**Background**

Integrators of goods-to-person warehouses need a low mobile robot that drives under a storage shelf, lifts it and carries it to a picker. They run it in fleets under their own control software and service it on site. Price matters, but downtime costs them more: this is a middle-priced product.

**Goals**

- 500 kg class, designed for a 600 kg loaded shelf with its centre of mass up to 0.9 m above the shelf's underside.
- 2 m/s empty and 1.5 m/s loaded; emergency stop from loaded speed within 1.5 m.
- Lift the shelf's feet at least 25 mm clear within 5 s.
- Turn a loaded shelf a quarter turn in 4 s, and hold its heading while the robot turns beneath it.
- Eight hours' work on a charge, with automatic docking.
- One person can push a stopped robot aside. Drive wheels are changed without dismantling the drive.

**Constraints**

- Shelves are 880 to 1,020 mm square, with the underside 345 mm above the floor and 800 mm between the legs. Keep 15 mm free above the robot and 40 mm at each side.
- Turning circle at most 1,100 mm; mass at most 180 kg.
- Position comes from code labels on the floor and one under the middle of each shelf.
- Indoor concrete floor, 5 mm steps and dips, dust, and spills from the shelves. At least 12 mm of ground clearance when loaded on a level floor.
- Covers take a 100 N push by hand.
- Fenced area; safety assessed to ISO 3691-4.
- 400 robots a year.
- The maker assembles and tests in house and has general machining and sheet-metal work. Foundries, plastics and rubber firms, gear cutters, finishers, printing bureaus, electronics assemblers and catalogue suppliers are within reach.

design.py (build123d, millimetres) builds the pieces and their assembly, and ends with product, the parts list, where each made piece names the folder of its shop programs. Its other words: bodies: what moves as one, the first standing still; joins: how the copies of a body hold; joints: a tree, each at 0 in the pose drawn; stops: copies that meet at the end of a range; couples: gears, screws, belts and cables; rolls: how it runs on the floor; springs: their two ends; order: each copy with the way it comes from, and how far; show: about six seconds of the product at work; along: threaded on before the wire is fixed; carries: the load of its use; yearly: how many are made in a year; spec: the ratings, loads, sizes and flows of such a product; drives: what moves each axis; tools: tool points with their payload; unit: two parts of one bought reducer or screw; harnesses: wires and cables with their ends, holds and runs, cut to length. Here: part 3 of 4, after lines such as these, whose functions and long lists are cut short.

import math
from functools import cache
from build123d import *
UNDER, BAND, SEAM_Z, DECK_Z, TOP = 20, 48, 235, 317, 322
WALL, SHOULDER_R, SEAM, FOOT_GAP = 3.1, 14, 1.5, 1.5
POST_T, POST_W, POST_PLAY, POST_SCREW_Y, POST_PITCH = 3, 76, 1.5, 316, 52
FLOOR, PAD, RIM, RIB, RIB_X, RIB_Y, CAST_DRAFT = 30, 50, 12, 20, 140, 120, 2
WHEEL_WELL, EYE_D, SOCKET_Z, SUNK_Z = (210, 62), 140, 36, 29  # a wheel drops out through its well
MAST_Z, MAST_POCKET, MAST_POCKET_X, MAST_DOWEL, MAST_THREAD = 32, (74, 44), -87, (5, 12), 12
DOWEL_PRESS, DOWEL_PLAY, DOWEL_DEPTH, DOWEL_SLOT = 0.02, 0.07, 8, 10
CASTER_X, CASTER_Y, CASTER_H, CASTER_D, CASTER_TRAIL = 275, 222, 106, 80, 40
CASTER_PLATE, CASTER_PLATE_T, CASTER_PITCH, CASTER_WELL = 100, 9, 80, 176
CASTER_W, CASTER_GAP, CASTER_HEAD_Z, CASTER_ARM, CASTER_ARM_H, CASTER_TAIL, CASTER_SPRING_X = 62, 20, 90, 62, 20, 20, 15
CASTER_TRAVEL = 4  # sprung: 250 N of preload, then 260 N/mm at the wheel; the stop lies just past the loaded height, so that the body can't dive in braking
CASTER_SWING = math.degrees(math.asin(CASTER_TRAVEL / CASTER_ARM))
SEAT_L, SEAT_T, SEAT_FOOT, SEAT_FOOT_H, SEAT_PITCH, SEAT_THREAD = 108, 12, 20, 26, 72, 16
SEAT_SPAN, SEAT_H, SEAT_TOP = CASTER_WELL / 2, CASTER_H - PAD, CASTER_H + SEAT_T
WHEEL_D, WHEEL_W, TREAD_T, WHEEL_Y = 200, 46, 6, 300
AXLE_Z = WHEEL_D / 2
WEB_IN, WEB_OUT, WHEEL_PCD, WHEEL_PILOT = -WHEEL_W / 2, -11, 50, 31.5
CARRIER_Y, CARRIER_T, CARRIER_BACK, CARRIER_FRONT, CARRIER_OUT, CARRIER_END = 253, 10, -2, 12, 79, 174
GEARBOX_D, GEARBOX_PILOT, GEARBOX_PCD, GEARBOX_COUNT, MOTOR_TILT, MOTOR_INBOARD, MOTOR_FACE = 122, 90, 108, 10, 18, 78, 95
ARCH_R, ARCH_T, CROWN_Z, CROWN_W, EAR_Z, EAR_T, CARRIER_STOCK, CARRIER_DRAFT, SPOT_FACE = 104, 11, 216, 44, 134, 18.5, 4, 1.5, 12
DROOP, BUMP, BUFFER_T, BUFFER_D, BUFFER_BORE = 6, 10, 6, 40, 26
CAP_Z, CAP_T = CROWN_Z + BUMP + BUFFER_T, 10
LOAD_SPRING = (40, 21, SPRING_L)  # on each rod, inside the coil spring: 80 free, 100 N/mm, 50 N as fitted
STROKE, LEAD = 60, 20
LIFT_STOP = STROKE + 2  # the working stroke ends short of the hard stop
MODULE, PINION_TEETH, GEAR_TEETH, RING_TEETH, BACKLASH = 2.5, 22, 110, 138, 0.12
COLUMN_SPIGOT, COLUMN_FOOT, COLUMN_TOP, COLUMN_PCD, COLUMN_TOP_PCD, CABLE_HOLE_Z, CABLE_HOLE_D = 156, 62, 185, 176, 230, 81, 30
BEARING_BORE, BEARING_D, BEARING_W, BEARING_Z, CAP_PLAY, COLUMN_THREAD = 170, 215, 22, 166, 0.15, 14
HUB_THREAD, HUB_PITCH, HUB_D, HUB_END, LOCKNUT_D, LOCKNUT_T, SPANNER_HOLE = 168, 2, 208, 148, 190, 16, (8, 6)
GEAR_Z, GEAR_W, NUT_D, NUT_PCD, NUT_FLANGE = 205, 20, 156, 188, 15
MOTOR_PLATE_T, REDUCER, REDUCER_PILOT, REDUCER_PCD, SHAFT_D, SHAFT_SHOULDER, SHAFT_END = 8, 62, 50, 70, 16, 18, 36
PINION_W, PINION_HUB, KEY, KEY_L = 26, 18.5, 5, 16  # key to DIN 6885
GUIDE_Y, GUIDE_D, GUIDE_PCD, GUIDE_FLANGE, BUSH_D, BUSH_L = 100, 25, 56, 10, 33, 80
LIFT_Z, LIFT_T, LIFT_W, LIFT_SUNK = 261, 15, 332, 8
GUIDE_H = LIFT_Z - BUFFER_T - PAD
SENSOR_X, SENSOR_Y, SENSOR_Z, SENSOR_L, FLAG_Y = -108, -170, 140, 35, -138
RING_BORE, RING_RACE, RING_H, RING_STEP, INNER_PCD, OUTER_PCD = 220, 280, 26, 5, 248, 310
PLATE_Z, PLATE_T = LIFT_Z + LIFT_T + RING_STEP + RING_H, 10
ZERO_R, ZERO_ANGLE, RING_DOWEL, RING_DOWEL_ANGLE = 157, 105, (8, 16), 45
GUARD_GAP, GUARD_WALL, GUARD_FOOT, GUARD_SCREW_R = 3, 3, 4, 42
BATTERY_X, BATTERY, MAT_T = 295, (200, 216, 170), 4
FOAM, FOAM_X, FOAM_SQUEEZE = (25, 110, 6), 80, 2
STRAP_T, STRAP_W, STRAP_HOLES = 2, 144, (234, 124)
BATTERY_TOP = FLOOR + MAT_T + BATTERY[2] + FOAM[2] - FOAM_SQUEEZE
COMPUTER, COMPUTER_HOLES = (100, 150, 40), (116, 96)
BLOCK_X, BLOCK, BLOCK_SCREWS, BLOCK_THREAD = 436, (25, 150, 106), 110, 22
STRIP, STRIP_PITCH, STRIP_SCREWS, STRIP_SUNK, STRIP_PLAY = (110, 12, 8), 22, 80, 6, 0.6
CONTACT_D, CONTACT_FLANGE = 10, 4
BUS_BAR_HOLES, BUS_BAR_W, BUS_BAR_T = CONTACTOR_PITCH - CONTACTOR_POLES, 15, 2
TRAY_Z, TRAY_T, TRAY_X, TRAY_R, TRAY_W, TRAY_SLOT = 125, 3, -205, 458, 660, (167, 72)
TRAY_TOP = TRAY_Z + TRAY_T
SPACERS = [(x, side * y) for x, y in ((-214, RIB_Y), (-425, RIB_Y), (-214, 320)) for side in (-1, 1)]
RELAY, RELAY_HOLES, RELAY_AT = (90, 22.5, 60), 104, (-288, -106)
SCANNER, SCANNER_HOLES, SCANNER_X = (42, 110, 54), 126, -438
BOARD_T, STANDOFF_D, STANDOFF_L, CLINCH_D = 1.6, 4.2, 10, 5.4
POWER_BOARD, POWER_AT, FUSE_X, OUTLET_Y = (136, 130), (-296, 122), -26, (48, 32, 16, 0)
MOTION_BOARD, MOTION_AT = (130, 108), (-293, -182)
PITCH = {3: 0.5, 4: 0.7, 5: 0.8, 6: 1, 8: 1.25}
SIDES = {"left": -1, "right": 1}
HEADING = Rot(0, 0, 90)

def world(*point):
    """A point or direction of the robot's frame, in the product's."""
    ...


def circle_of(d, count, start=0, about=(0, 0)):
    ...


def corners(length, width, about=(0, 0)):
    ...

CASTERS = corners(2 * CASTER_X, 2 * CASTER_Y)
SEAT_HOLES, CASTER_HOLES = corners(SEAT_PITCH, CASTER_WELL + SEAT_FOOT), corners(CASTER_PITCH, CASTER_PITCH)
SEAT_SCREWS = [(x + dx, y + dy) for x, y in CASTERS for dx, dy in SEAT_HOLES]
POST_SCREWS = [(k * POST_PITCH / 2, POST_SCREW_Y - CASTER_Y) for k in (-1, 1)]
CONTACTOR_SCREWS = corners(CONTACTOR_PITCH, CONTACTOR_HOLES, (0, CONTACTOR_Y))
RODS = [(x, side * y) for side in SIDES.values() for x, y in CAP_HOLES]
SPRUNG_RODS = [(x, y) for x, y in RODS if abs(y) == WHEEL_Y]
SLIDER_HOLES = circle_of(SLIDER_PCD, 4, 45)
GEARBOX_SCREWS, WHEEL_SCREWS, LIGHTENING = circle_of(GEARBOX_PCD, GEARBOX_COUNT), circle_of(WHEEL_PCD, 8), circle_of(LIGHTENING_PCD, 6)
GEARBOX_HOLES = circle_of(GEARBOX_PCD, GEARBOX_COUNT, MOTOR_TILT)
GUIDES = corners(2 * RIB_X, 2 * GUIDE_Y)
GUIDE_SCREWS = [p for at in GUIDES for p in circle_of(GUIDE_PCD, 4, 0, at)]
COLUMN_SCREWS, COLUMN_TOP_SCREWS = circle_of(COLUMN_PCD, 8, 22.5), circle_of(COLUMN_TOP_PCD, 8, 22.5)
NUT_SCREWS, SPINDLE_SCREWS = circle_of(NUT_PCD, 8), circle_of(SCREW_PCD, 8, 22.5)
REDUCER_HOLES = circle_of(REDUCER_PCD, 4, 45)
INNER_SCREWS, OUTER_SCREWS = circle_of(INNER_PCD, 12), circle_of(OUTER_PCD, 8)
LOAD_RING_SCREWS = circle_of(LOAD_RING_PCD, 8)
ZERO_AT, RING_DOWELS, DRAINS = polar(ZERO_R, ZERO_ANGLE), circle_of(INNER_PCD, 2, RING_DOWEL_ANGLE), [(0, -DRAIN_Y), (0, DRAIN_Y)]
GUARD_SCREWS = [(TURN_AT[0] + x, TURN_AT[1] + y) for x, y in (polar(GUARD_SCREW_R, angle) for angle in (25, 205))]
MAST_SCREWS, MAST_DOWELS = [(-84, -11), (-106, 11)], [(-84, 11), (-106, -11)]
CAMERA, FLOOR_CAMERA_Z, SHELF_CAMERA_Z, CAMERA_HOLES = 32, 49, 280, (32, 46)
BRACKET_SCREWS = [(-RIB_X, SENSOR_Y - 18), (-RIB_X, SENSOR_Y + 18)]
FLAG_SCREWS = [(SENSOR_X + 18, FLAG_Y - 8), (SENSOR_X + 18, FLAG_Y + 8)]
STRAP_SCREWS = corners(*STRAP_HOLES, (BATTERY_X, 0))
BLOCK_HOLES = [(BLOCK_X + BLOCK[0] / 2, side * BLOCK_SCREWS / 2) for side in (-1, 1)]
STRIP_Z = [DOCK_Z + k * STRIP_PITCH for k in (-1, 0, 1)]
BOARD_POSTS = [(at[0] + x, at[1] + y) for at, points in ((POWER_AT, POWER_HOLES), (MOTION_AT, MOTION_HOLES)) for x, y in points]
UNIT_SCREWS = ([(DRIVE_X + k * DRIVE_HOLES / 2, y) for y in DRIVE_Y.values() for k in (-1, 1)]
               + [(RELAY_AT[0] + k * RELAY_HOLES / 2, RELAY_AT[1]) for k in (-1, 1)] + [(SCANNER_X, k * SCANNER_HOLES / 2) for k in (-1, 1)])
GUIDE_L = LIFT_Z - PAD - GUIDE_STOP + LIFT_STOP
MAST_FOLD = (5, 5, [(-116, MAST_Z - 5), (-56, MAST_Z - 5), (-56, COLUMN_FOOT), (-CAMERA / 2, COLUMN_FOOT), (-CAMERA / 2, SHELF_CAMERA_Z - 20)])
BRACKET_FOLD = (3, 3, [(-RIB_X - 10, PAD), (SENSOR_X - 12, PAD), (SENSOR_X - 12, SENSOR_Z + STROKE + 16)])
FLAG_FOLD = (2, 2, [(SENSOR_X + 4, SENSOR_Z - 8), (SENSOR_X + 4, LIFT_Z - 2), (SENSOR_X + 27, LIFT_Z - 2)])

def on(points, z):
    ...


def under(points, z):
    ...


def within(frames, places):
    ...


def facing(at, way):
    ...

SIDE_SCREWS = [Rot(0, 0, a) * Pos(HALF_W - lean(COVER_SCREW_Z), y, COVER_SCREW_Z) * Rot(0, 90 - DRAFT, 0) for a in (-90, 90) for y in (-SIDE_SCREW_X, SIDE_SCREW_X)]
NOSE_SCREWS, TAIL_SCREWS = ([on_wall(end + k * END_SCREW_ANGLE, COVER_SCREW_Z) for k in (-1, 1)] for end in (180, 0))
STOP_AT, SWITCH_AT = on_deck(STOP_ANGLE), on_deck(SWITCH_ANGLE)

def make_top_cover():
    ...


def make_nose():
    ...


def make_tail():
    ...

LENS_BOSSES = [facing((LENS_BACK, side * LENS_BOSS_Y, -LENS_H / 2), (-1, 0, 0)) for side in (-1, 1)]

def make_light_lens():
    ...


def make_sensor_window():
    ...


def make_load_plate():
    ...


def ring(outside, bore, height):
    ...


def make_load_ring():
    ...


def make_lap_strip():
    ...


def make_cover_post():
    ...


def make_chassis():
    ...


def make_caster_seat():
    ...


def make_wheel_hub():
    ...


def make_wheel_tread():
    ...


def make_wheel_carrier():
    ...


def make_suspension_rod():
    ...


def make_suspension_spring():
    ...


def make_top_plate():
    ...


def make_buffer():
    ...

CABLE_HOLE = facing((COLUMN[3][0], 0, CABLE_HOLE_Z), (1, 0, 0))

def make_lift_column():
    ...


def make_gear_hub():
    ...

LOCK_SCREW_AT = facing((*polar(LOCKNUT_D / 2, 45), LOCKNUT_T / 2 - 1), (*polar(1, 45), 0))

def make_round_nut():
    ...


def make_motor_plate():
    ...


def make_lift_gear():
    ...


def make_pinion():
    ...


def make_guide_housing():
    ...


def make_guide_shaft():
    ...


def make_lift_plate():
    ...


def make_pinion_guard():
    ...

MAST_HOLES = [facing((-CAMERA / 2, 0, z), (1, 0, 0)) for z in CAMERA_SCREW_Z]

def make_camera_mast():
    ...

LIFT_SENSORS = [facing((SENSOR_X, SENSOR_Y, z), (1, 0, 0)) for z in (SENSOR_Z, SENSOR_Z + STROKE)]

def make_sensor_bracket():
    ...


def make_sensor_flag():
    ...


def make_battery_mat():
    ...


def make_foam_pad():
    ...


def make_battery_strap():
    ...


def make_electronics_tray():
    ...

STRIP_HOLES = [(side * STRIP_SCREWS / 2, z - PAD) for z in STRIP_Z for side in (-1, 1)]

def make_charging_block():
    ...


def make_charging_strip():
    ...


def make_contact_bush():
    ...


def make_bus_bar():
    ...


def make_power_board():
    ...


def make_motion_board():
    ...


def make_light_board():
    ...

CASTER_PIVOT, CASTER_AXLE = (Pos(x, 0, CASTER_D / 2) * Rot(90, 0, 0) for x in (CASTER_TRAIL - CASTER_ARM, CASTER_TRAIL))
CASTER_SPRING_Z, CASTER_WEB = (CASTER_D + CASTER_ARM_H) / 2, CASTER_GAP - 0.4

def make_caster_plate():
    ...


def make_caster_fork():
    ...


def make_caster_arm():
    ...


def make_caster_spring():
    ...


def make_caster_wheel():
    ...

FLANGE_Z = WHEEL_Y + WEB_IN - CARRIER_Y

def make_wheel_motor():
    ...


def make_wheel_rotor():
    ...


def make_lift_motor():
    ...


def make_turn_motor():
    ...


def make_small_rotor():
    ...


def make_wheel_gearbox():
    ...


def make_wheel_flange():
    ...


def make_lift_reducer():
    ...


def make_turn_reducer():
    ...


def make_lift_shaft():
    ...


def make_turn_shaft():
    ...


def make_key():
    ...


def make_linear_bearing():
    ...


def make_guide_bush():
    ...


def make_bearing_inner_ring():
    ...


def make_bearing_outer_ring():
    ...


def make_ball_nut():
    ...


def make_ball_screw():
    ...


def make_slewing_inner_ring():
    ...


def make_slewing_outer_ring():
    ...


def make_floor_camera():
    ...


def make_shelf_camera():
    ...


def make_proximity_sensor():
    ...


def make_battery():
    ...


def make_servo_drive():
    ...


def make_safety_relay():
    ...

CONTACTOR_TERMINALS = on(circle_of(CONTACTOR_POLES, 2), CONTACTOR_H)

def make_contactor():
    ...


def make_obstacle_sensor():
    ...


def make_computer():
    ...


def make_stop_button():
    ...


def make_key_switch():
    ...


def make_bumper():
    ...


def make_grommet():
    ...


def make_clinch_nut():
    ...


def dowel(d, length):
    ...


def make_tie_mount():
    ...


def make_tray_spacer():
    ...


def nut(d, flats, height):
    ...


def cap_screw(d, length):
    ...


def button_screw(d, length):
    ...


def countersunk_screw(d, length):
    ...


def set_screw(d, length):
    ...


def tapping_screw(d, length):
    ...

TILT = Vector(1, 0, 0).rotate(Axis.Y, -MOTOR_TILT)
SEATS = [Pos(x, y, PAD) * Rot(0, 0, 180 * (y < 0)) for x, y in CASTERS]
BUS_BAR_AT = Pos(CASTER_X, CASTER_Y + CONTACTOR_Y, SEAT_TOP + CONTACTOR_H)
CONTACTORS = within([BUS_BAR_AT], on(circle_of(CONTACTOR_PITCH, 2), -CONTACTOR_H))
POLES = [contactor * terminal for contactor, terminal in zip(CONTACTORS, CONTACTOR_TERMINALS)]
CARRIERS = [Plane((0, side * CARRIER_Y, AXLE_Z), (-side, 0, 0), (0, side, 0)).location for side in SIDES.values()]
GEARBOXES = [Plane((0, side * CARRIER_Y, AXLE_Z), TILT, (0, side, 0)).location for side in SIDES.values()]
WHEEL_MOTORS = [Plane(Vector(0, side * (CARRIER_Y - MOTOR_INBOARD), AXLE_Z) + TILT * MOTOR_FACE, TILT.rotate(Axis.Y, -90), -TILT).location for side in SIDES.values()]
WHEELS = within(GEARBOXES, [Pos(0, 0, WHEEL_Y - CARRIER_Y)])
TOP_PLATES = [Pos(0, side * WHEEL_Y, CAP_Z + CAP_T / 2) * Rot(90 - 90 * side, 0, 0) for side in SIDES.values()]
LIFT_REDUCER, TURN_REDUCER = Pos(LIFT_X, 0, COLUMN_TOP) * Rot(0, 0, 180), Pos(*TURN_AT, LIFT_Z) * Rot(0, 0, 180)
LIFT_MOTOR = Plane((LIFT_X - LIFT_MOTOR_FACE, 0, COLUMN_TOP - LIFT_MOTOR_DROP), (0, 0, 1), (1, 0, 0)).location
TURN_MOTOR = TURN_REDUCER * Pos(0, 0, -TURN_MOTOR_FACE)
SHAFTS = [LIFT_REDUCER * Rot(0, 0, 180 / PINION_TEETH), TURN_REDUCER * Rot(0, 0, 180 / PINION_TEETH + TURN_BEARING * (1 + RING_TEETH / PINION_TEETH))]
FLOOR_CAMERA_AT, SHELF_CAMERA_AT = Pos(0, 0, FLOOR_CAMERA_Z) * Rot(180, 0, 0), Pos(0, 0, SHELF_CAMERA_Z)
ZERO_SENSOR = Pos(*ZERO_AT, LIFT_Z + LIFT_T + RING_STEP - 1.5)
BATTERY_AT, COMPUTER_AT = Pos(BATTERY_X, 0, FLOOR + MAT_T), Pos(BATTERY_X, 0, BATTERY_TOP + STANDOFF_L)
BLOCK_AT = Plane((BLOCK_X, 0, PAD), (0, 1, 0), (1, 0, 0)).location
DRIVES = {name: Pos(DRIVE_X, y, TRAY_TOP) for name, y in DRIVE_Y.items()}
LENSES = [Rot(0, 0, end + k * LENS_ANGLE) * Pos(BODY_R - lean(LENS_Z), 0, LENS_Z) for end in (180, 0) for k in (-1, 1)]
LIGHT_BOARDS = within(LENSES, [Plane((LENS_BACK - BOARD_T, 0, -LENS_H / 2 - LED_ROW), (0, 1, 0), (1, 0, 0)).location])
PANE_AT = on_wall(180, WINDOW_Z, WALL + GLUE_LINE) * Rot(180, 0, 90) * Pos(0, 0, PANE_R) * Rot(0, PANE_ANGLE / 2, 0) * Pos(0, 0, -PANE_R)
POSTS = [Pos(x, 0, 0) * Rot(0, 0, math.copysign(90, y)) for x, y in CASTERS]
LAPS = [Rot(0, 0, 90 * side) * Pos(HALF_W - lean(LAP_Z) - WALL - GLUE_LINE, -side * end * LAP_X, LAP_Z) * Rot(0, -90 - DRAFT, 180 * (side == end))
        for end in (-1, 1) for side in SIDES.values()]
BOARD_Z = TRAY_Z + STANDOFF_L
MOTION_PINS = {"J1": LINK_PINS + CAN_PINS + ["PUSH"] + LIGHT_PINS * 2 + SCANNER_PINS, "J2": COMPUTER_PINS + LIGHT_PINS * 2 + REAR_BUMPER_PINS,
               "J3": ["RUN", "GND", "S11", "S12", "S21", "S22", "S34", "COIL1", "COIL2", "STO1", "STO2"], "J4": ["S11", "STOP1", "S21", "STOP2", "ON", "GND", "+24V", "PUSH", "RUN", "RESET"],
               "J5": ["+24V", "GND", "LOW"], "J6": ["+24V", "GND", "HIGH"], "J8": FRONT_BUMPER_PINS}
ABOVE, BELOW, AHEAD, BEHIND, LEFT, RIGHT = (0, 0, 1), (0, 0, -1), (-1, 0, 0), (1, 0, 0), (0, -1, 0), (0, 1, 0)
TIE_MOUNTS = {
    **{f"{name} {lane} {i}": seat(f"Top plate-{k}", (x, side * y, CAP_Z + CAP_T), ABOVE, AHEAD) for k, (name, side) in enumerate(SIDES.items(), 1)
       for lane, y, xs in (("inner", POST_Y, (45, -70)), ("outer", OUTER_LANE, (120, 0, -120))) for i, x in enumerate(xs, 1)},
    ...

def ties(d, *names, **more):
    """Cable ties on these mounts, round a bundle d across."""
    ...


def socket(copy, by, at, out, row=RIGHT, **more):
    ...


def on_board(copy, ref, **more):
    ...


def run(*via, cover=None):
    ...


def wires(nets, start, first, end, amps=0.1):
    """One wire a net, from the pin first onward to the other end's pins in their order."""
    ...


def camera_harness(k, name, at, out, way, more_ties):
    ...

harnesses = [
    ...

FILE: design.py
    {"name": "Buttons", "after": "Tray screw-1",
     "ends": {"board": on_board("Motion board-1", "J4"),
              "stop": socket("Stop button-1", "JST XH 4", (STOP_AT * Pos(0, 0, -42)).position, -Plane(STOP_AT).z_dir, Plane(STOP_AT).y_dir),
              "key": socket("Key switch-1", "JST XH 6", (SWITCH_AT * Pos(0, 0, -30)).position, -Plane(SWITCH_AT).z_dir, Plane(SWITCH_AT).y_dir)},
     "holds": {"fork": {"at": world(-265, -172, 250), "along": world(AHEAD)}},  # the loop lets the top cover lift clear
     "runs": [run("board", 300, (-322, -142, 205), (-292, -205, 200), (-240, -205, 208), (-222, -180, 235), "fork", cover="braid"),
              run("fork", 125, (-320, -140, 225), "stop", cover="sleeve"), run("fork", 125, (-305, -180, 232), (-295, -205, 222), "key", cover="sleeve")],
     "wires": wires(MOTION_PINS["J4"][:4], "board", 1, "stop") + wires(MOTION_PINS["J4"][4:], "board", 5, "key", 0.4)},
    *[{"name": f"Lift sensor {k}", "after": "Tray screw-1",
       "ends": {"board": on_board("Motion board-1", ref), "sensor": socket(f"Proximity sensor-{k}", "lead", (LIFT_SENSORS[k - 1] * Pos(0, 0, -SENSOR_L)).position, AHEAD, pitch=1.5)},
       "runs": [run("board", length, via, "sensor", cover="sleeve")], "wires": wires(MOTION_PINS[ref], "board", 1, "sensor")}
      for k, ref, length, via in ((1, "J5", 115, (-212, -176, 165)), (2, "J6", 140, (-215, -164, 192)))],
    camera_harness(1, "Floor camera", (FLOOR_CAMERA_AT * Pos(CAMERA / 2 + 4, 0, -26)).position, BEHIND, [105], {}),
    camera_harness(2, "Shelf camera", (SHELF_CAMERA_AT * Pos(0, 0, -56)).position, BELOW, [46, "mast", 205, (22, 3, 114), (42, 5, 86)], ties(4, "mast")),
]

if __name__ == "__main__":
    def each(piece, places):
        return [HEADING * place * piece for place in places]

    sensor_nuts = within(LIFT_SENSORS, [Pos(0, 0, -12), Pos(0, 0, -21)]) + [Pos(*ZERO_AT, LIFT_Z - 6)]
    assembly = Compound(children=[
        HEADING * make_chassis(),  # Chassis-1
        HEADING * make_top_cover(),  # Top cover-1
        HEADING * make_nose(),  # Nose-1
        HEADING * make_tail(),  # Tail-1
        *each(button_screw(5, 12), SIDE_SCREWS + NOSE_SCREWS + TAIL_SCREWS),  # Cover screw
        *each(make_lap_strip(), LAPS),  # Lap strip
        *each(make_light_lens(), LENSES),  # Light lens
        *each(make_light_board(), LIGHT_BOARDS),  # Light board
        *each(tapping_screw(2.9, 9.5), within(within(LENSES, LENS_BOSSES), [Pos(0, 0, BOARD_T)])),  # Light screw
        HEADING * PANE_AT * make_sensor_window(),  # Sensor window-1
        HEADING * STOP_AT * make_stop_button(),  # Stop button-1
        HEADING * STOP_AT * Pos(0, 0, -WALL - 6.15) * nut(22, 27, 6),  # Stop button nut-1
        HEADING * SWITCH_AT * make_key_switch(),  # Key switch-1
        HEADING * SWITCH_AT * Pos(0, 0, -WALL - 4.08) * nut(19, 22, 4),  # Key switch nut-1
        *each(make_bumper(), [Rot(0, 0, 180), Location()]),  # Bumper
        HEADING * Pos(0, 0, PLATE_Z) * make_load_plate(),  # Load plate-1
        HEADING * Pos(0, 0, PLATE_Z + PLATE_T) * make_load_ring(),  # Load ring-1
        *each(countersunk_screw(6, 12), on(LOAD_RING_SCREWS, TOP - 0.28)),  # Ring screw
        *each(countersunk_screw(8, 20), on(OUTER_SCREWS, PLATE_Z + PLATE_T - 0.04)),  # Plate screw
        *each(make_caster_seat(), SEATS),  # Caster seat
        *each(cap_screw(8, 35), under(SEAT_SCREWS, SUNK_Z)),  # Seat screw
        *each(make_cover_post(), POSTS),  # Cover post
        *each(button_screw(5, 12), within(SEATS, on(POST_SCREWS, SEAT_H + SEAT_T + POST_T))),  # Post screw
        *each(make_caster_plate(), on(CASTERS, 0)),  # Caster plate
        *each(make_caster_fork(), on(CASTERS, 0)),  # Caster fork
        *each(make_caster_arm(), on(CASTERS, 0)),  # Caster arm
        *each(make_caster_spring(), within(on(CASTERS, CASTER_SPRING_Z), [Pos(CASTER_SPRING_X, 0, 0)])),  # Caster spring
        *each(make_caster_wheel(), within(on(CASTERS, 0), [CASTER_AXLE])),  # Caster wheel
        *each(cap_screw(8, 20), within(SEATS, under(CASTER_HOLES, SEAT_H - CASTER_PLATE_T))),  # Caster screw
        *each(make_suspension_rod(), on(RODS, SOCKET_Z)),  # Suspension rod
        *each(cap_screw(8, 20), under(RODS, SUNK_Z)),  # Rod screw
        *each(make_buffer(), on(SPRUNG_RODS, PAD) + on([(0, -WHEEL_Y), (0, WHEEL_Y)], CAP_Z - BUFFER_T) + on(GUIDES, LIFT_Z - BUFFER_T)),  # Buffer
        *each(make_suspension_spring(), on(SPRUNG_RODS, EAR_Z + EAR_T)),  # Suspension spring
        *each(ring(*LOAD_SPRING), on(SPRUNG_RODS, EAR_Z + EAR_T)),  # Load spring
        *each(make_top_plate(), TOP_PLATES),  # Top plate
        *each(cap_screw(8, 30), on(RODS, CAP_Z + CAP_T)),  # Top plate screw
        *each(make_wheel_carrier(), CARRIERS),  # Wheel carrier
        *each(make_linear_bearing(), on(SPRUNG_RODS, EAR_Z)),  # Linear bearing
        *each(cap_screw(5, 20), within(on(SPRUNG_RODS, EAR_Z), under(SLIDER_HOLES, -8))),  # Linear bearing screw
        *each(make_wheel_gearbox(), GEARBOXES),  # Wheel gearbox
        *each(make_wheel_flange(), GEARBOXES),  # Wheel gearbox output
        *each(make_wheel_motor(), WHEEL_MOTORS),  # Wheel motor
        *each(make_wheel_rotor(), WHEEL_MOTORS),  # Wheel motor rotor
        *each(cap_screw(6, 20), within(CARRIERS, on(GEARBOX_SCREWS, CARRIER_T))),  # Gearbox screw
        *each(make_wheel_hub(), WHEELS),  # Wheel hub
        *each(make_wheel_tread(), WHEELS),  # Wheel tread
        *each(cap_screw(6, 25), within(WHEELS, on(WHEEL_SCREWS, WEB_OUT))),  # Wheel screw
        HEADING * make_lift_column(),  # Lift column-1
        HEADING * CABLE_HOLE * make_grommet(),  # Grommet-1
        *each(cap_screw(8, 25), on(COLUMN_SCREWS, COLUMN_FOOT)),  # Column screw
        HEADING * Pos(0, 0, BEARING_Z) * make_bearing_outer_ring(),  # Lift bearing outer ring-1
        HEADING * Pos(0, 0, BEARING_Z) * make_bearing_inner_ring(),  # Lift bearing inner ring-1
        HEADING * make_gear_hub(),  # Gear hub-1
        HEADING * Pos(0, 0, BEARING_Z - LOCKNUT_T) * make_round_nut(),  # Round nut-1
        HEADING * Pos(0, 0, BEARING_Z - LOCKNUT_T) * LOCK_SCREW_AT * Pos(0, 0, -1) * set_screw(6, 10),  # Lock screw-1
        HEADING * Pos(0, 0, GEAR_Z) * make_lift_gear(),  # Lift gear-1
        HEADING * Pos(0, 0, GEAR_Z + GEAR_W) * make_ball_nut(),  # Ball nut-1
        *each(cap_screw(8, 50), on(NUT_SCREWS, GEAR_Z + GEAR_W + NUT_FLANGE)),  # Gear screw
        HEADING * Pos(0, 0, LIFT_Z) * make_ball_screw(),  # Ball screw-1
        HEADING * Pos(0, 0, COLUMN_TOP) * make_motor_plate(),  # Motor plate-1
        *each(cap_screw(6, 20), on(COLUMN_TOP_SCREWS, COLUMN_TOP + MOTOR_PLATE_T)),  # Motor plate screw
        HEADING * LIFT_REDUCER * make_lift_reducer(),  # Lift reducer-1
        HEADING * SHAFTS[0] * make_lift_shaft(),  # Lift reducer output-1
        HEADING * LIFT_MOTOR * make_lift_motor(),  # Lift motor-1
        HEADING * LIFT_MOTOR * make_small_rotor(),  # Lift motor rotor-1
        HEADING * TURN_REDUCER * make_turn_reducer(),  # Turn reducer-1
        HEADING * SHAFTS[1] * make_turn_shaft(),  # Turn reducer output-1
        HEADING * TURN_MOTOR * make_turn_motor(),  # Turn motor-1
        HEADING * TURN_MOTOR * make_small_rotor(),  # Turn motor rotor-1
        *each(cap_screw(5, 16), within([LIFT_REDUCER, TURN_REDUCER], on(REDUCER_HOLES, MOTOR_PLATE_T))),  # Reducer screw
        *each(make_key(), SHAFTS),  # Key
        *each(make_pinion(), within(SHAFTS, [Pos(0, 0, SHAFT_SHOULDER)])),  # Pinion
        *each(ring(22, 6.6, 2), within(SHAFTS, [Pos(0, 0, SHAFT_SHOULDER + PINION_HUB)])),  # Pinion washer
        *each(button_screw(6, 12), within(SHAFTS, [Pos(0, 0, SHAFT_SHOULDER + PINION_HUB + 2)])),  # Pinion screw
        *each(make_guide_housing(), on(GUIDES, PAD)),  # Guide housing
        *each(make_guide_bush(), on(GUIDES, PAD + GUIDE_H - BUSH_L)),  # Guide bush
        *each(make_guide_shaft(), on(GUIDES, LIFT_Z - GUIDE_L)),  # Guide shaft
        *each(cap_screw(6, 20), on(GUIDE_SCREWS, PAD + GUIDE_FLANGE)),  # Guide screw
        HEADING * Pos(0, 0, LIFT_Z) * make_lift_plate(),  # Lift plate-1
        *each(cap_screw(8, 20), on(SPINDLE_SCREWS + GUIDES, LIFT_Z + LIFT_T - LIFT_SUNK)),  # Lift plate screw
        HEADING * Pos(0, 0, LIFT_Z + LIFT_T) * make_slewing_inner_ring(),  # Slewing inner ring-1
        HEADING * Pos(0, 0, PLATE_Z - RING_H) * make_slewing_outer_ring(),  # Slewing gear ring-1

        *each(cap_screw(8, 30), on(INNER_SCREWS, LIFT_Z + LIFT_T + RING_H - 9)),  # Slewing screw
        *each(dowel(*RING_DOWEL), on(RING_DOWELS, LIFT_Z + LIFT_T - DOWEL_DEPTH)),  # Slewing dowel
        HEADING * Pos(0, 0, LIFT_Z + LIFT_T) * make_pinion_guard(),  # Pinion guard-1
        *each(button_screw(4, 12), on(GUARD_SCREWS, LIFT_Z + LIFT_T + GUARD_FOOT)),  # Guard screw
        *each(dowel(*MAST_DOWEL), under(MAST_DOWELS, MAST_Z + DOWEL_DEPTH)),  # Mast dowel
        HEADING * make_camera_mast(),  # Camera mast-1
        *each(cap_screw(5, 16), under(MAST_SCREWS, MAST_Z - MAST_FOLD[0])),  # Mast screw
        HEADING * FLOOR_CAMERA_AT * make_floor_camera(),  # Floor camera-1
        HEADING * SHELF_CAMERA_AT * make_shelf_camera(),  # Shelf camera-1
        *each(button_screw(4, 10), within(MAST_HOLES, under([(0, 0)], -MAST_FOLD[0]))),  # Camera screw
        HEADING * make_sensor_bracket(),  # Sensor bracket-1
        *each(cap_screw(6, 16), on(BRACKET_SCREWS, PAD + BRACKET_FOLD[0])),  # Bracket screw
        HEADING * make_sensor_flag(),  # Sensor flag-1
        *each(cap_screw(4, 10), under(FLAG_SCREWS, LIFT_Z - FLAG_FOLD[0])),  # Flag screw
        *each(make_proximity_sensor(), LIFT_SENSORS + [ZERO_SENSOR]),  # Proximity sensor
        *each(nut(12, 18, 6), sensor_nuts),  # Sensor nut
        HEADING * Pos(BATTERY_X, 0, FLOOR) * make_battery_mat(),  # Battery mat-1
        *each(make_foam_pad(), on([(BATTERY_X - FOAM_X, 0), (BATTERY_X + FOAM_X, 0)], BATTERY_TOP - FOAM[2])),  # Foam pad
        HEADING * BATTERY_AT * make_battery(),  # Battery-1
        HEADING * Pos(BATTERY_X, 0, 0) * make_battery_strap(),  # Battery strap-1
        *each(cap_screw(6, 12), on(STRAP_SCREWS, PAD + STRAP_T)),  # Strap screw
        HEADING * COMPUTER_AT * make_computer(),  # Computer-1
        HEADING * BLOCK_AT * make_charging_block(),  # Charging block-1
        *each(cap_screw(8, 40), under(BLOCK_HOLES, SUNK_Z)),  # Block screw
        *each(make_charging_strip(), [BLOCK_AT * Pos(0, z - PAD, BLOCK[0] - STRIP_SUNK) for z in STRIP_Z]),  # Charging strip
        *each(make_contact_bush(), within([BLOCK_AT], on(STRIP_HOLES, 0))),  # Contact bush
        *each(cap_screw(5, 30), within([BLOCK_AT], under(STRIP_HOLES, -CONTACT_FLANGE))),  # Strip screw
        *each(make_contactor(), CONTACTORS),  # Contactor
        *each(cap_screw(4, 12), within(SEATS[-1:], on(CONTACTOR_SCREWS, SEAT_H + SEAT_T + 3))),  # Contactor screw
        HEADING * BUS_BAR_AT * make_bus_bar(),  # Bus bar-1
        *each(cap_screw(5, 10), POLES + within([BUS_BAR_AT], on(circle_of(BUS_BAR_HOLES, 2), BUS_BAR_T))),  # Pole screw
        *each(make_tray_spacer(), on(SPACERS, PAD)),  # Tray spacer
        HEADING * make_electronics_tray(),  # Electronics tray-1
        *each(button_screw(6, 12), on(SPACERS, TRAY_TOP)),  # Tray screw
        *each(ring(STANDOFF_D, 3, STANDOFF_L), on(BOARD_POSTS, TRAY_Z) + on(corners(*COMPUTER_HOLES, (BATTERY_X, 0)), BATTERY_TOP)),  # Standoff
        *each(button_screw(3, 8), on(BOARD_POSTS, BOARD_Z + BOARD_T) + within([COMPUTER_AT], on(corners(*COMPUTER_HOLES), 3))),  # Board screw
        HEADING * Pos(*POWER_AT, BOARD_Z) * make_power_board(),  # Power board-1
        HEADING * Pos(*MOTION_AT, BOARD_Z) * make_motion_board(),  # Motion board-1
        *each(make_servo_drive(), DRIVES.values()),  # Servo drive
        HEADING * Pos(*RELAY_AT, TRAY_TOP) * make_safety_relay(),  # Safety relay-1
        HEADING * Pos(SCANNER_X, 0, TRAY_TOP) * make_obstacle_sensor(),  # Obstacle sensor-1
        *each(button_screw(4, 10), on(UNIT_SCREWS, TRAY_TOP + 3)),  # Unit screw
        *each(make_clinch_nut(), under(UNIT_SCREWS, TRAY_Z)),  # Clinch nut
        *each(make_tie_mount(), [place for _, place in TIE_MOUNTS.values()]),  # Tie mount
    ])


def copies(name, count=1, lot=0, after=0):
    """The names of count copies: the lot-th such set."""
    return [f"{name}-{after + lot * count + k + 1}" for k in range(count)]


def made(folder, material, finish, **more):
    return {"folder": folder, "material": material, "finish": finish, **more}


def bought(name, finish, grams, material="steel", threads=()):
    return {"bought": name, "finish": finish, "material": material, "grams": grams, **({"threads": threads} if threads else {})}


def thread(places, d, depth, pitch=None, male=False):
    return [{"male": male, "d": d, "pitch": pitch or PITCH[d], "from": list(p.position), "to": list((p * Pos(0, 0, -depth)).position)} for p in places]


def put(names, way=(0, 0, 1), travel=60):
    return {"put": [names] if isinstance(names, str) else names, "from": world(way), "travel": travel}


def aside(name, steps, way=(0, 0, 1), travel=330):
    """A sub-assembly: built on the bench, then put in."""
    return [{"group": name, "steps": steps}, put("@" + name, way, travel)]


def square_on(names, places, travel=25):
    return [put(name, Plane(place).z_dir, travel) for name, place in zip(names, places)]


def mounts(*hosts):
    return {f"Tie mount-{k + 1}": place for k, (host, place) in enumerate(TIE_MOUNTS.values()) if host in hosts}


def stick_mounts(*hosts):
    return square_on(mounts(*hosts), mounts(*hosts).values(), 10)


def gearmotor(name, k=1):
    box = f"{name} gearbox" if name == "Wheel" else f"{name} reducer"
    return [f"{box}-{k}", f"{name} motor-{k}", f"{box} output-{k}", f"{name} motor rotor-{k}"]


ACROSS, Z_AXIS = world(RIGHT), world(ABOVE)


def caster_steps(k):
    return [put(f"Caster seat-{k + 1}"), put(copies("Seat screw", 4, k), BELOW), put([f"Caster {part}-{k + 1}" for part in ("plate", "fork", "arm", "spring", "wheel")], BELOW, 120),
            put(copies("Caster screw", 4, k), BELOW, 130), put(f"Cover post-{k + 1}"), put(copies("Post screw", 2, k), travel=120)]


def drive_unit_steps(k, name, side):
    out = (0, side, 0)
    return [*aside(f"{name} drive unit", [
        put(f"Wheel carrier-{k + 1}"), put(copies("Linear bearing", 2, k), BELOW, 120), put(copies("Linear bearing screw", 8, k), BELOW, 120),
        put(gearmotor("Wheel", k + 1), (0, -side, 0)), put(copies("Gearbox screw", GEARBOX_COUNT, k), out, 100),
        *aside(f"{name} wheel", [put(f"Wheel hub-{k + 1}"), put(f"Wheel tread-{k + 1}", out)], out, 80), put(copies("Wheel screw", 8, k), out)]),
        put(copies("Load spring", 2, k), travel=100), put(copies("Suspension spring", 2, k), travel=100),
        *aside(f"{name} top plate", [put(f"Top plate-{k + 1}"), put(f"Buffer-{k + 5}", BELOW), *stick_mounts(f"Top plate-{k + 1}")]), put(copies("Top plate screw", 3, k))]


def pinion_steps(k):
    return [put(f"Pinion-{k}"), put(f"Pinion washer-{k}"), put(f"Pinion screw-{k}")]


def guide_steps(k):
    return [*aside(f"guide {k + 1}", [put(f"Guide housing-{k + 1}"), put(f"Guide bush-{k + 1}", travel=100), put(f"Buffer-{k + 7}"), put(f"Guide shaft-{k + 1}", BELOW, 230)]),
            put(copies("Guide screw", 4, k), travel=240)]


def end_cover_steps(k, name, way):
    steps = [put(f"{name}-1")] + [put("Sensor window-1", BEHIND)] * (name == "Nose") + square_on(copies("Lap strip", 2, k), LAPS[2 * k:])
    for i in (2 * k, 2 * k + 1):
        inward = -Plane(LENSES[i]).x_dir
        steps += [put(f"Light lens-{i + 1}", inward), put(f"Light board-{i + 1}", inward), put(copies("Light screw", 2, i), inward)]
    return [*aside(name.lower(), steps, way, 250), *square_on(copies("Cover screw", 2, k, 4), (NOSE_SCREWS, TAIL_SCREWS)[k])]


ALUMINIUM, SHEET_ALUMINIUM, STEEL, GEAR_STEEL = "aluminium 6061-T6", "aluminium 5052-H32", "mild steel S235", "alloy steel 42CrMo4"
WHEEL_UNIT = "servo gearmotor 48 V 750 W with 24 V 8 W brake, hand release and BiSS-C absolute encoder, right-angle planetary gearbox 16:1 with sealed flange output"
LIFT_UNIT = "servo gearmotor 48 V 400 W with 24 V 7 W brake and batteryless BiSS-C multiturn encoder, right-angle planetary reducer 10:1"
TURN_UNIT = "short servo gearmotor 48 V 400 W with 24 V 7 W brake of 1.3 N m and batteryless BiSS-C multiturn encoder, planetary reducer 16:1"
CASTER_UNIT = f"sprung twin-wheel swivel castor 80 mm, 40 mm trail, {CASTER_TRAVEL} mm of travel to a solid stop, polyurethane, 350 kg, for powered travel"
BALL_SCREW = "hollow ball screw 120 x 20 with preloaded four-point flanged nut and wipers"
LIFT_BEARING = "sealed four-point ball bearing 170 x 215 x 22"
SLEWING_RING = "sealed four-point slewing bearing 220 x 350 x 31, 138 teeth of module 2.5"
STOP_UNIT = "emergency stop switch 22 mm, low 40 mm mushroom, 2 NC, 24 V 3 A, with nut"
KEY_UNIT = "rotary key switch 19 mm, 3 poles, OFF, PUSH, RUN and sprung RESET, 60 V 1 A, with nut"
# Every screw in a tapped hole has a locking patch to DIN 267-28, which its size doesn't say
SCREWS = {"Light screw": "TAPPING 2.9x9.5", "Seat screw": "ISO4762 M8x35", "Caster screw": "ISO4762 M8x20", "Rod screw": "ISO4762 M8x20",
          "Top plate screw": "ISO4762 M8x30", "Linear bearing screw": "ISO4762 M5x20", "Gearbox screw": "ISO4762 M6x20", "Slewing dowel": "ISO2338 8x16", "Mast dowel": "ISO2338 5x12",
          "Wheel screw": "ISO4762 M6x25", "Column screw": "ISO4762 M8x25", "Lock screw": "ISO4026 M6x10", "Gear screw": "ISO4762 M8x50", "Motor plate screw": "ISO4762 M6x20",
          "Reducer screw": "ISO4762 M5x16", "Pinion screw": "ISO7380 M6x12", "Guide screw": "ISO4762 M6x20", "Lift plate screw": "ISO4762 M8x20", "Slewing screw": "ISO4762 M8x30",
          "Mast screw": "ISO4762 M5x16", "Camera screw": "ISO7380 M4x10", "Bracket screw": "ISO4762 M6x16", "Flag screw": "ISO4762 M4x10", "Sensor nut": "ISO4035 M12x1",
          "Strap screw": "ISO4762 M6x12", "Block screw": "ISO4762 M8x40", "Strip screw": "ISO4762 M5x30", "Tray screw": "ISO7380 M6x12", "Standoff": "STANDOFF M3x10",
          "Board screw": "ISO7380 M3x8", "Unit screw": "ISO7380 M4x10", "Clinch nut": "CLINCH M4", "Post screw": "ISO7380 M5x12", "Guard screw": "ISO7380 M4x12",
          "Contactor screw": "ISO4762 M4x12", "Pole screw": "ISO4762 M5x10"}
CAMERA_THREADS = thread([facing((-CAMERA / 2, 0, -h), AHEAD) for h in CAMERA_HOLES], 4, 7)
PAYLOAD = 600

product = {
    "name": "Shelf-lifting warehouse robot",
    "yearly": 400,
    "pieces": {
        "Chassis": made("chassis", "aluminium A356", "#c9cacf paint"),
        "Top cover": made("top_cover", "ABS", "#f1f0ee plastic"),
        "Nose": made("nose", "ABS", "#66656f plastic"),
        "Tail": made("tail", "ABS", "#66656f plastic"),
        "Light lens": made("light_lens", "PC", "#6ab8ff plastic"),
        "Light board": made("light_board", "FR4", "white"),
        "Sensor window": made("sensor_window", "acrylic", "#0c0a1c plastic"),  # a black grade that passes infrared
        "Load plate": made("load_plate", ALUMINIUM, "#333138 paint"),
        "Load ring": made("load_ring", ALUMINIUM, "#333138 paint"),
        "Lap strip": made("lap_strip", "ABS", "#66656f plastic"),
        "Cover post": made("cover_post", SHEET_ALUMINIUM, "aluminium"),
        "Caster seat": made("caster_seat", ALUMINIUM, "aluminium"),
        "Suspension rod": made("suspension_rod", "hardened shaft steel", "steel"),  # sold ground to h6, with a soft core
        "Buffer": made("buffer", "rubber NBR", "black rubber"),
        "Suspension spring": made("suspension_spring", "spring steel", "blackened steel"),
        "Top plate": made("top_plate", ALUMINIUM, "aluminium"),
        "Wheel carrier": made("wheel_carrier", "aluminium A356", "aluminium"),
        "Wheel hub": made("wheel_hub", ALUMINIUM, "aluminium"),
        "Wheel tread": made("wheel_tread", "TPU", "#4a4038 plastic"),
        "Lift column": made("lift_column", ALUMINIUM, "aluminium"),
        "Gear hub": made("gear_hub", "steel C45", "blackened steel", threads=thread([Pos(0, 0, BEARING_Z - 3)], HUB_THREAD, BEARING_Z - 3 - HUB_END, HUB_PITCH, True)),
        "Round nut": made("round_nut", "steel C45", "blackened steel", threads=thread([Pos(0, 0, LOCKNUT_T)], HUB_THREAD, LOCKNUT_T, HUB_PITCH) + thread([LOCK_SCREW_AT], 6, 11)),
        "Lift gear": made("lift_gear", GEAR_STEEL, "blackened steel"),
        "Pinion": made("pinion", GEAR_STEEL, "blackened steel"),
        "Pinion guard": made("pinion_guard", "PA12", "black plastic"),
        "Motor plate": made("motor_plate", ALUMINIUM, "aluminium"),
        "Guide housing": made("guide_housing", ALUMINIUM, "aluminium"),
        "Guide shaft": made("guide_shaft", "steel C45", "chrome"),
        "Lift plate": made("lift_plate", ALUMINIUM, "black anodised aluminium"),
        "Camera mast": made("camera_mast", STEEL, "black paint"),
        "Sensor bracket": made("sensor_bracket", STEEL, "zinc steel"),
        "Sensor flag": made("sensor_flag", STEEL, "zinc steel"),
        "Battery mat": made("battery_mat", "rubber NBR", "black rubber"),
        "Foam pad": made("foam_pad", "foam", "black rubber"),
        "Contact bush": made("contact_bush", "copper", "nickel"),
        "Battery strap": made("battery_strap", "galvanised steel DX51D", "zinc steel"),
        "Charging block": made("charging_block", "phenolic laminate", "black plastic"),
        "Bus bar": made("bus_bar", "copper", "nickel"),
        "Charging strip": made("charging_strip", "copper", "nickel"),
        "Electronics tray": made("electronics_tray", SHEET_ALUMINIUM, "aluminium"),
        "Power board": made("power_board", "FR4", "green"),
        "Motion board": made("motion_board", "FR4", "green"),
        "Stop button": bought(STOP_UNIT, "#c22a3c plastic", 45, "PA6", thread([Location()], 22, 16, 1, True)),
        "Stop button nut": bought("panel nut M22 x 1", "black plastic", 2, "PA6", thread([Pos(0, 0, 6)], 22, 6, 1)),
        "Key switch": bought(KEY_UNIT, "stainless steel", 40, "stainless steel", thread([Location()], 19, 16, 1, True)),
        "Key switch nut": bought("panel nut M19 x 1", "nickel", 4, "brass", thread([Pos(0, 0, 4)], 19, 4, 1)),
        "Bumper": bought("self-adhesive safety switch edge 18 x 11, EPDM, normally closed, 24 V, with end caps and M8 socket", "black rubber", 170, "rubber EPDM"),
        "Caster plate": bought(CASTER_UNIT, "zinc steel", 540),
        "Caster fork": bought(CASTER_UNIT, "zinc steel", 520),
        "Caster arm": bought(CASTER_UNIT, "zinc steel", 210),
        "Caster spring": bought(CASTER_UNIT, "#b8402a plastic", 25, "TPU"),
        "Caster wheel": bought(CASTER_UNIT, "#4a4038 plastic", 500),
        "Load spring": bought("polyurethane rubber spring 40 x 21, free length 80 mm, 70 Shore A, 100 N/mm", "#b8402a plastic", 85, "TPU"),
        "Linear bearing": bought("flanged plain linear bearing with pilot 20 x 32 x 80, two graphite-plugged bronze bushes for 29 MPa in an aluminium housing", "aluminium", 205, "bronze"),
        "Wheel gearbox": bought(WHEEL_UNIT, "aluminium", 3000, "steel", thread(on(GEARBOX_HOLES, 0), 6, 10)),
        "Wheel gearbox output": bought(WHEEL_UNIT, "steel", 1200, "steel", thread(on(WHEEL_SCREWS, FLANGE_Z), 6, 15)),
        "Wheel motor": bought(WHEEL_UNIT, "black paint", 2700),
        "Wheel motor rotor": bought(WHEEL_UNIT, "steel", 700),
        "Lift reducer": bought(LIFT_UNIT, "aluminium", 1300, "steel", thread(on(REDUCER_HOLES, 0), 5, 11)),
        "Lift reducer output": bought(LIFT_UNIT, "steel", 450, "steel", thread([Pos(0, 0, SHAFT_END)], 6, 14)),
        "Lift motor": bought(LIFT_UNIT, "black paint", 1350),
        "Lift motor rotor": bought(LIFT_UNIT, "steel", 380),
        "Turn reducer": bought(TURN_UNIT, "aluminium", 750, "steel", thread(on(REDUCER_HOLES, 0), 5, 11)),
        "Turn reducer output": bought(TURN_UNIT, "steel", 320, "steel", thread([Pos(0, 0, SHAFT_END)], 6, 14)),
        "Turn motor": bought(TURN_UNIT, "black paint", 1250),
        "Turn motor rotor": bought(TURN_UNIT, "steel", 380),
        "Key": bought("parallel key DIN 6885 A 5 x 5 x 16", "steel", 3),
        "Pinion washer": bought("large washer ISO 7094, 6.6 x 22 x 2", "zinc steel", 5),
        "Lift bearing outer ring": bought(LIFT_BEARING, "steel", 950),
        "Lift bearing inner ring": bought(LIFT_BEARING, "steel", 850),
        "Ball nut": bought(BALL_SCREW, "steel", 5900),
        "Ball screw": bought(BALL_SCREW, "steel", 8300, "steel", thread(on(SPINDLE_SCREWS, 0), 8, 14)),
        "Guide bush": bought("graphite-plugged bronze bush 25 x 33 x 80", "bronze", 220, "bronze"),
        "Slewing inner ring": bought(SLEWING_RING, "blackened steel", 4400),
        "Slewing gear ring": bought(SLEWING_RING, "blackened steel", 5900, "steel", thread(on(OUTER_SCREWS, RING_H), 8, 18)),
        "Floor camera": bought("USB code camera with 120 degree lens and ring light, M8 socket at the side, 5 V 2 W", "black plastic", 110, "aluminium", CAMERA_THREADS),
        "Shelf camera": bought("USB code camera with ring light, M8 socket at the rear, 5 V 2 W", "black plastic", 110, "aluminium", CAMERA_THREADS),
        "Proximity sensor": bought("inductive proximity sensor M12 x 1, PNP, 24 V, with lead", "nickel", 25, "brass", thread([Location()], 12, SENSOR_L, 1, True)),
        "Battery": bought("lithium-ion battery 51.2 V 30 Ah 1536 Wh in a metal case, with BMS protection, thermistor, remote on input, 50 A slow main fuse, 5 A fused auxiliary outlet and switched 45 A charge port", "#28508c paint", 14000),
        "Computer": bought("fanless computer 24 V 15 W with CAN, USB and Wi-Fi aerials", "#2b2d31 paint", 750, "aluminium"),
        "Servo drive": bought("CAN servo drive 48 V, 20 A rated, 50 A peak, with 24 V logic supply, brake output, brake release input and two-channel safe torque off", "#2b2d31 paint", 300, "aluminium"),
        "Contactor": bought("sealed DC contactor 100 A 120 V DC with magnetic blow-out and mirror contact, coil 24 V 3 W", "black plastic", 190, "PBT-GF30 V0", thread(CONTACTOR_TERMINALS, 5, 12)),
        "Safety relay": bought("two-channel safety relay 24 V 2 W with four outputs, monitored reset and feedback loop, panel mounting", "#e6c319 plastic", 160, "PA6"),
        "Obstacle sensor": bought("infrared obstacle sensor 24 V 3 W, 3 m, two zones", "black plastic", 300, "PC"),
        "Tray spacer": bought("hexagon spacer M6 x 75, male and female", "zinc steel", 46, "steel", thread([Location()], 6, 10, male=True) + thread([Pos(0, 0, TRAY_Z - PAD)], 6, 14)),
        "Grommet": bought("rubber grommet for a 30 mm hole, 24 mm bore, 9.5 mm groove", "black rubber", 5, "rubber EPDM"),
        "Tie mount": bought("self-adhesive cable tie mount 16 x 16", "white plastic", 0.6, "PA6"),
        "Cover screw": {"bought": "ISO7380 M5x12", "finish": "stainless steel"},
        "Plate screw": {"bought": "ISO10642 M8x20", "finish": "blackened steel"},
        "Ring screw": {"bought": "ISO10642 M6x12", "finish": "blackened steel"},
        **{name: {"bought": size} for name, size in SCREWS.items()},
    },
    "bodies": {
        "frame": ["Chassis-1"],
        **{body: names for k, side in enumerate(SIDES) for body, names in {
            f"{side} carrier": [f"Wheel carrier-{k + 1}", *gearmotor("Wheel", k + 1)[:2], *copies("Linear bearing", 2, k),
                                *copies("Linear bearing screw", 8, k), *copies("Gearbox screw", GEARBOX_COUNT, k)],
            f"{side} wheel": [f"Wheel hub-{k + 1}", f"Wheel tread-{k + 1}", f"Wheel gearbox output-{k + 1}", *copies("Wheel screw", 8, k)],
            f"{side} rotor": [f"Wheel motor rotor-{k + 1}"]}.items()},
        **{f"caster {part} {k}": [f"Caster {part}-{k}"] for k in range(1, 5) for part in ("arm", "wheel")},
        **{f"caster fork {k}": [f"Caster fork-{k}", f"Caster spring-{k}"] for k in range(1, 5)},
        "lift": ["Lift plate-1", "Ball screw-1", "Slewing inner ring-1", "Sensor flag-1", "Proximity sensor-3", "Sensor nut-5", *gearmotor("Turn")[:2], *copies("Guide shaft", 4),
                 *copies("Lift plate screw", 12), *copies("Slewing screw", 12), *copies("Flag screw", 2), *copies("Reducer screw", 4, 1), *mounts(*gearmotor("Turn")),
                 *copies("Slewing dowel", 2), "Pinion guard-1", *copies("Guard screw", 2)],
        "lift nut": ["Gear hub-1", "Lift bearing inner ring-1", "Round nut-1", "Lock screw-1", "Lift gear-1", "Ball nut-1", *copies("Gear screw", 8)],
        "turntable": ["Load plate-1", "Load ring-1", "Slewing gear ring-1", *copies("Plate screw", 8), *copies("Ring screw", 8)],
        **{f"{name.lower()} pinion": [f"Pinion-{k}", f"{name} reducer output-1", f"Key-{k}", f"Pinion washer-{k}", f"Pinion screw-{k}"] for k, name in ((1, "Lift"), (2, "Turn"))},
        "lift rotor": ["Lift motor rotor-1"],
        "turn rotor": ["Turn motor rotor-1"],
    },
    "joins": [
        ["Sensor window-1", "Nose-1", "glue"], ["Battery mat-1", "Chassis-1", "glue"],
        *[[pad, "Battery strap-1", "glue"] for pad in copies("Foam pad", 2)],
        *[[strip, cover, "glue"] for k, cover in enumerate(("Nose-1", "Tail-1")) for strip in copies("Lap strip", 2, k)],
        ["Lift bearing inner ring-1", "Gear hub-1", "press"],
        *[[lens, cover, "glue"] for k, cover in enumerate(("Nose-1", "Tail-1")) for lens in copies("Light lens", 2, k)],
        *[[name, "Chassis-1", "glue"] for name in copies("Bumper", 2)],
        *[[buffer, host, "glue"] for buffer, host in zip(copies("Buffer", 10), ["Chassis-1"] * 4 + copies("Top plate", 2) + copies("Guide housing", 4))],
        *[[f"Wheel tread-{k}", f"Wheel hub-{k}", "overmould"] for k in (1, 2)],
        *[[f"Guide bush-{k}", f"Guide housing-{k}", "press"] for k in range(1, 5)],
        *[[pin, host, "press"] for name, host in (("Slewing dowel", "Slewing inner ring-1"), ("Mast dowel", "Chassis-1")) for pin in copies(name, 2)],
        # Nuts and standoffs are self-clinching: the sheet flows into their grooves
        *[[name, "Electronics tray-1", "press"] for name in copies("Clinch nut", len(UNIT_SCREWS))],
        *[[post, host, "press"] for post, host in zip(copies("Standoff", len(BOARD_POSTS) + 4), ["Electronics tray-1"] * len(BOARD_POSTS) + ["Battery strap-1"] * 4)],
        *[[f"Tie mount-{k + 1}", host, "glue"] for k, (host, _) in enumerate(TIE_MOUNTS.values())],
    ],
    "joints": [
        *[joint for (name, side), motor in zip(SIDES.items(), WHEEL_MOTORS) for joint in (
            {"name": f"{name} suspension", "type": "slide", "on": "frame", "moves": f"{name} carrier", "at": world(RIB_X, side * WHEEL_Y, AXLE_Z), "axis": Z_AXIS, "range": [-DROOP, BUMP]},
            {"name": f"{name} wheel", "type": "hinge", "on": f"{name} carrier", "moves": f"{name} wheel", "at": world(0, side * (CARRIER_Y + CARRIER_T), AXLE_Z), "axis": ACROSS},
            {"name": f"{name} rotor", "type": "hinge", "on": f"{name} carrier", "moves": f"{name} rotor", "at": world(motor.position), "axis": world(TILT)})],
        *[joint for k, (x, y) in enumerate(CASTERS, 1) for joint in (
            {"name": f"caster swivel {k}", "type": "hinge", "on": "frame", "moves": f"caster fork {k}", "at": world(x, y, CASTER_H - 6), "axis": Z_AXIS},
            {"name": f"caster arm {k}", "type": "hinge", "on": f"caster fork {k}", "moves": f"caster arm {k}", "at": world(Vector(x, y) + CASTER_PIVOT.position), "axis": world(LEFT), "range": [0, round(CASTER_SWING, 1)]},
            {"name": f"caster wheel {k}", "type": "hinge", "on": f"caster arm {k}", "moves": f"caster wheel {k}", "at": world(x + CASTER_TRAIL, y, CASTER_D / 2), "axis": ACROSS})],
        {"name": "lift", "type": "slide", "on": "frame", "moves": "lift", "at": world(0, 0, LIFT_Z), "axis": Z_AXIS, "range": [0, LIFT_STOP]},
        {"name": "lift nut", "type": "hinge", "on": "frame", "moves": "lift nut", "at": world(0, 0, BEARING_Z + BEARING_W / 2), "axis": Z_AXIS},
        {"name": "lift pinion", "type": "hinge", "on": "frame", "moves": "lift pinion", "at": world(LIFT_REDUCER.position), "axis": Z_AXIS},
        {"name": "lift rotor", "type": "hinge", "on": "frame", "moves": "lift rotor", "at": world(LIFT_MOTOR.position), "axis": world(BEHIND)},
        {"name": "turntable", "type": "hinge", "on": "lift", "moves": "turntable", "at": world(0, 0, PLATE_Z - RING_H / 2), "axis": Z_AXIS},
        {"name": "turn pinion", "type": "hinge", "on": "lift", "moves": "turn pinion", "at": world(TURN_REDUCER.position), "axis": Z_AXIS},
        {"name": "turn rotor", "type": "hinge", "on": "lift", "moves": "turn rotor", "at": world(TURN_MOTOR.position), "axis": Z_AXIS},
    ],
    "stops": [
        *[stop for k, name in enumerate(SIDES) for stop in (
            {"joint": f"{name} suspension", "at": -DROOP, "between": [f"Linear bearing-{2 * k + 1}", f"Buffer-{2 * k + 1}"]},
            {"joint": f"{name} suspension", "at": BUMP, "between": [f"Wheel carrier-{k + 1}", f"Buffer-{k + 5}"]})],
        *[{"joint": f"caster arm {k}", "at": at, "between": [f"Caster arm-{k}", f"Caster fork-{k}"]} for k in range(1, 5) for at in (0, round(CASTER_SWING, 1))],
        {"joint": "lift", "at": 0, "between": ["Lift plate-1", "Buffer-7"]},
        {"joint": "lift", "at": LIFT_STOP, "between": ["Guide shaft-1", "Guide housing-1"]},
    ],
    "couples": [
        *[{"follows": f"{name} rotor", "drive": f"{name} wheel", "ratio": 16 * side, "between": gearmotor("Wheel", k)[:1:-1], "unit": True} for k, (name, side) in enumerate(SIDES.items(), 1)],
        {"follows": "lift nut", "drive": "lift", "ratio": -360 / LEAD, "between": ["Ball nut-1", "Ball screw-1"], "unit": True},
        {"follows": "lift pinion", "drive": "lift nut", "ratio": -GEAR_TEETH / PINION_TEETH, "between": ["Pinion-1", "Lift gear-1"]},
        {"follows": "lift rotor", "drive": "lift pinion", "ratio": 10, "between": gearmotor("Lift")[:1:-1], "unit": True},
        {"follows": "turn pinion", "drive": "turntable", "ratio": -RING_TEETH / PINION_TEETH, "between": ["Pinion-2", "Slewing gear ring-1"]},
        {"follows": "turn rotor", "drive": "turn pinion", "ratio": 16, "between": gearmotor("Turn")[:1:-1], "unit": True},
    ],
    "springs": [
        *[{"copy": f"{name} spring-{k}", "from": ["frame", world(x, y, CAP_Z)], "to": ["left carrier" if y < 0 else "right carrier", world(x, y, EAR_Z + EAR_T)]}
          for name in ("Suspension", "Load") for k, (x, y) in enumerate(SPRUNG_RODS, 1)],
        *[{"copy": f"Caster spring-{k}", "from": [f"caster fork {k}", world(x + CASTER_SPRING_X, y, CASTER_HEAD_Z)], "to": [f"caster arm {k}", world(x + CASTER_SPRING_X, y, CASTER_SPRING_Z)]}
          for k, (x, y) in enumerate(CASTERS, 1)],
    ],
    "rolls": {"along": world(AHEAD), "wheels": [["left wheel", "Wheel tread-1"], ["right wheel", "Wheel tread-2"], *[[f"caster wheel {k}", f"Caster wheel-{k}"] for k in range(1, 5)]]},
    # Wheels: 2.4 N m x 16 x 0.94. Lift: 1.27 N m x 50 x 0.9, into a 20 mm lead at 0.9. Turntable: 1.27 N m x 100 x 0.9. The gearing limits the peaks.
    # The motors are rated at 3,000 rpm; the wheels' run at 3,060 for 2 m/s, without a shelf.
    "drives": [
        *[{"joint": f"{name} wheel", "by": gearmotor("Wheel", k)[1::2], "rated": 36, "peak": 90, "speed": 1146, "brake": True} for k, name in enumerate(SIDES, 1)],
        {"joint": "lift", "by": gearmotor("Lift")[1::2], "rated": 16000, "peak": 24000, "speed": 20, "brake": True},
        {"joint": "turntable", "by": gearmotor("Turn")[1::2], "rated": 114, "peak": 250, "speed": 179, "brake": True},
    ],
    "tools": [{"on": "Load plate-1", "at": world(0, 0, TOP), "payload_kg": PAYLOAD}],
    "carries": [{"on": ["Load ring-1"], "newtons": round(PAYLOAD * 9.81)}],
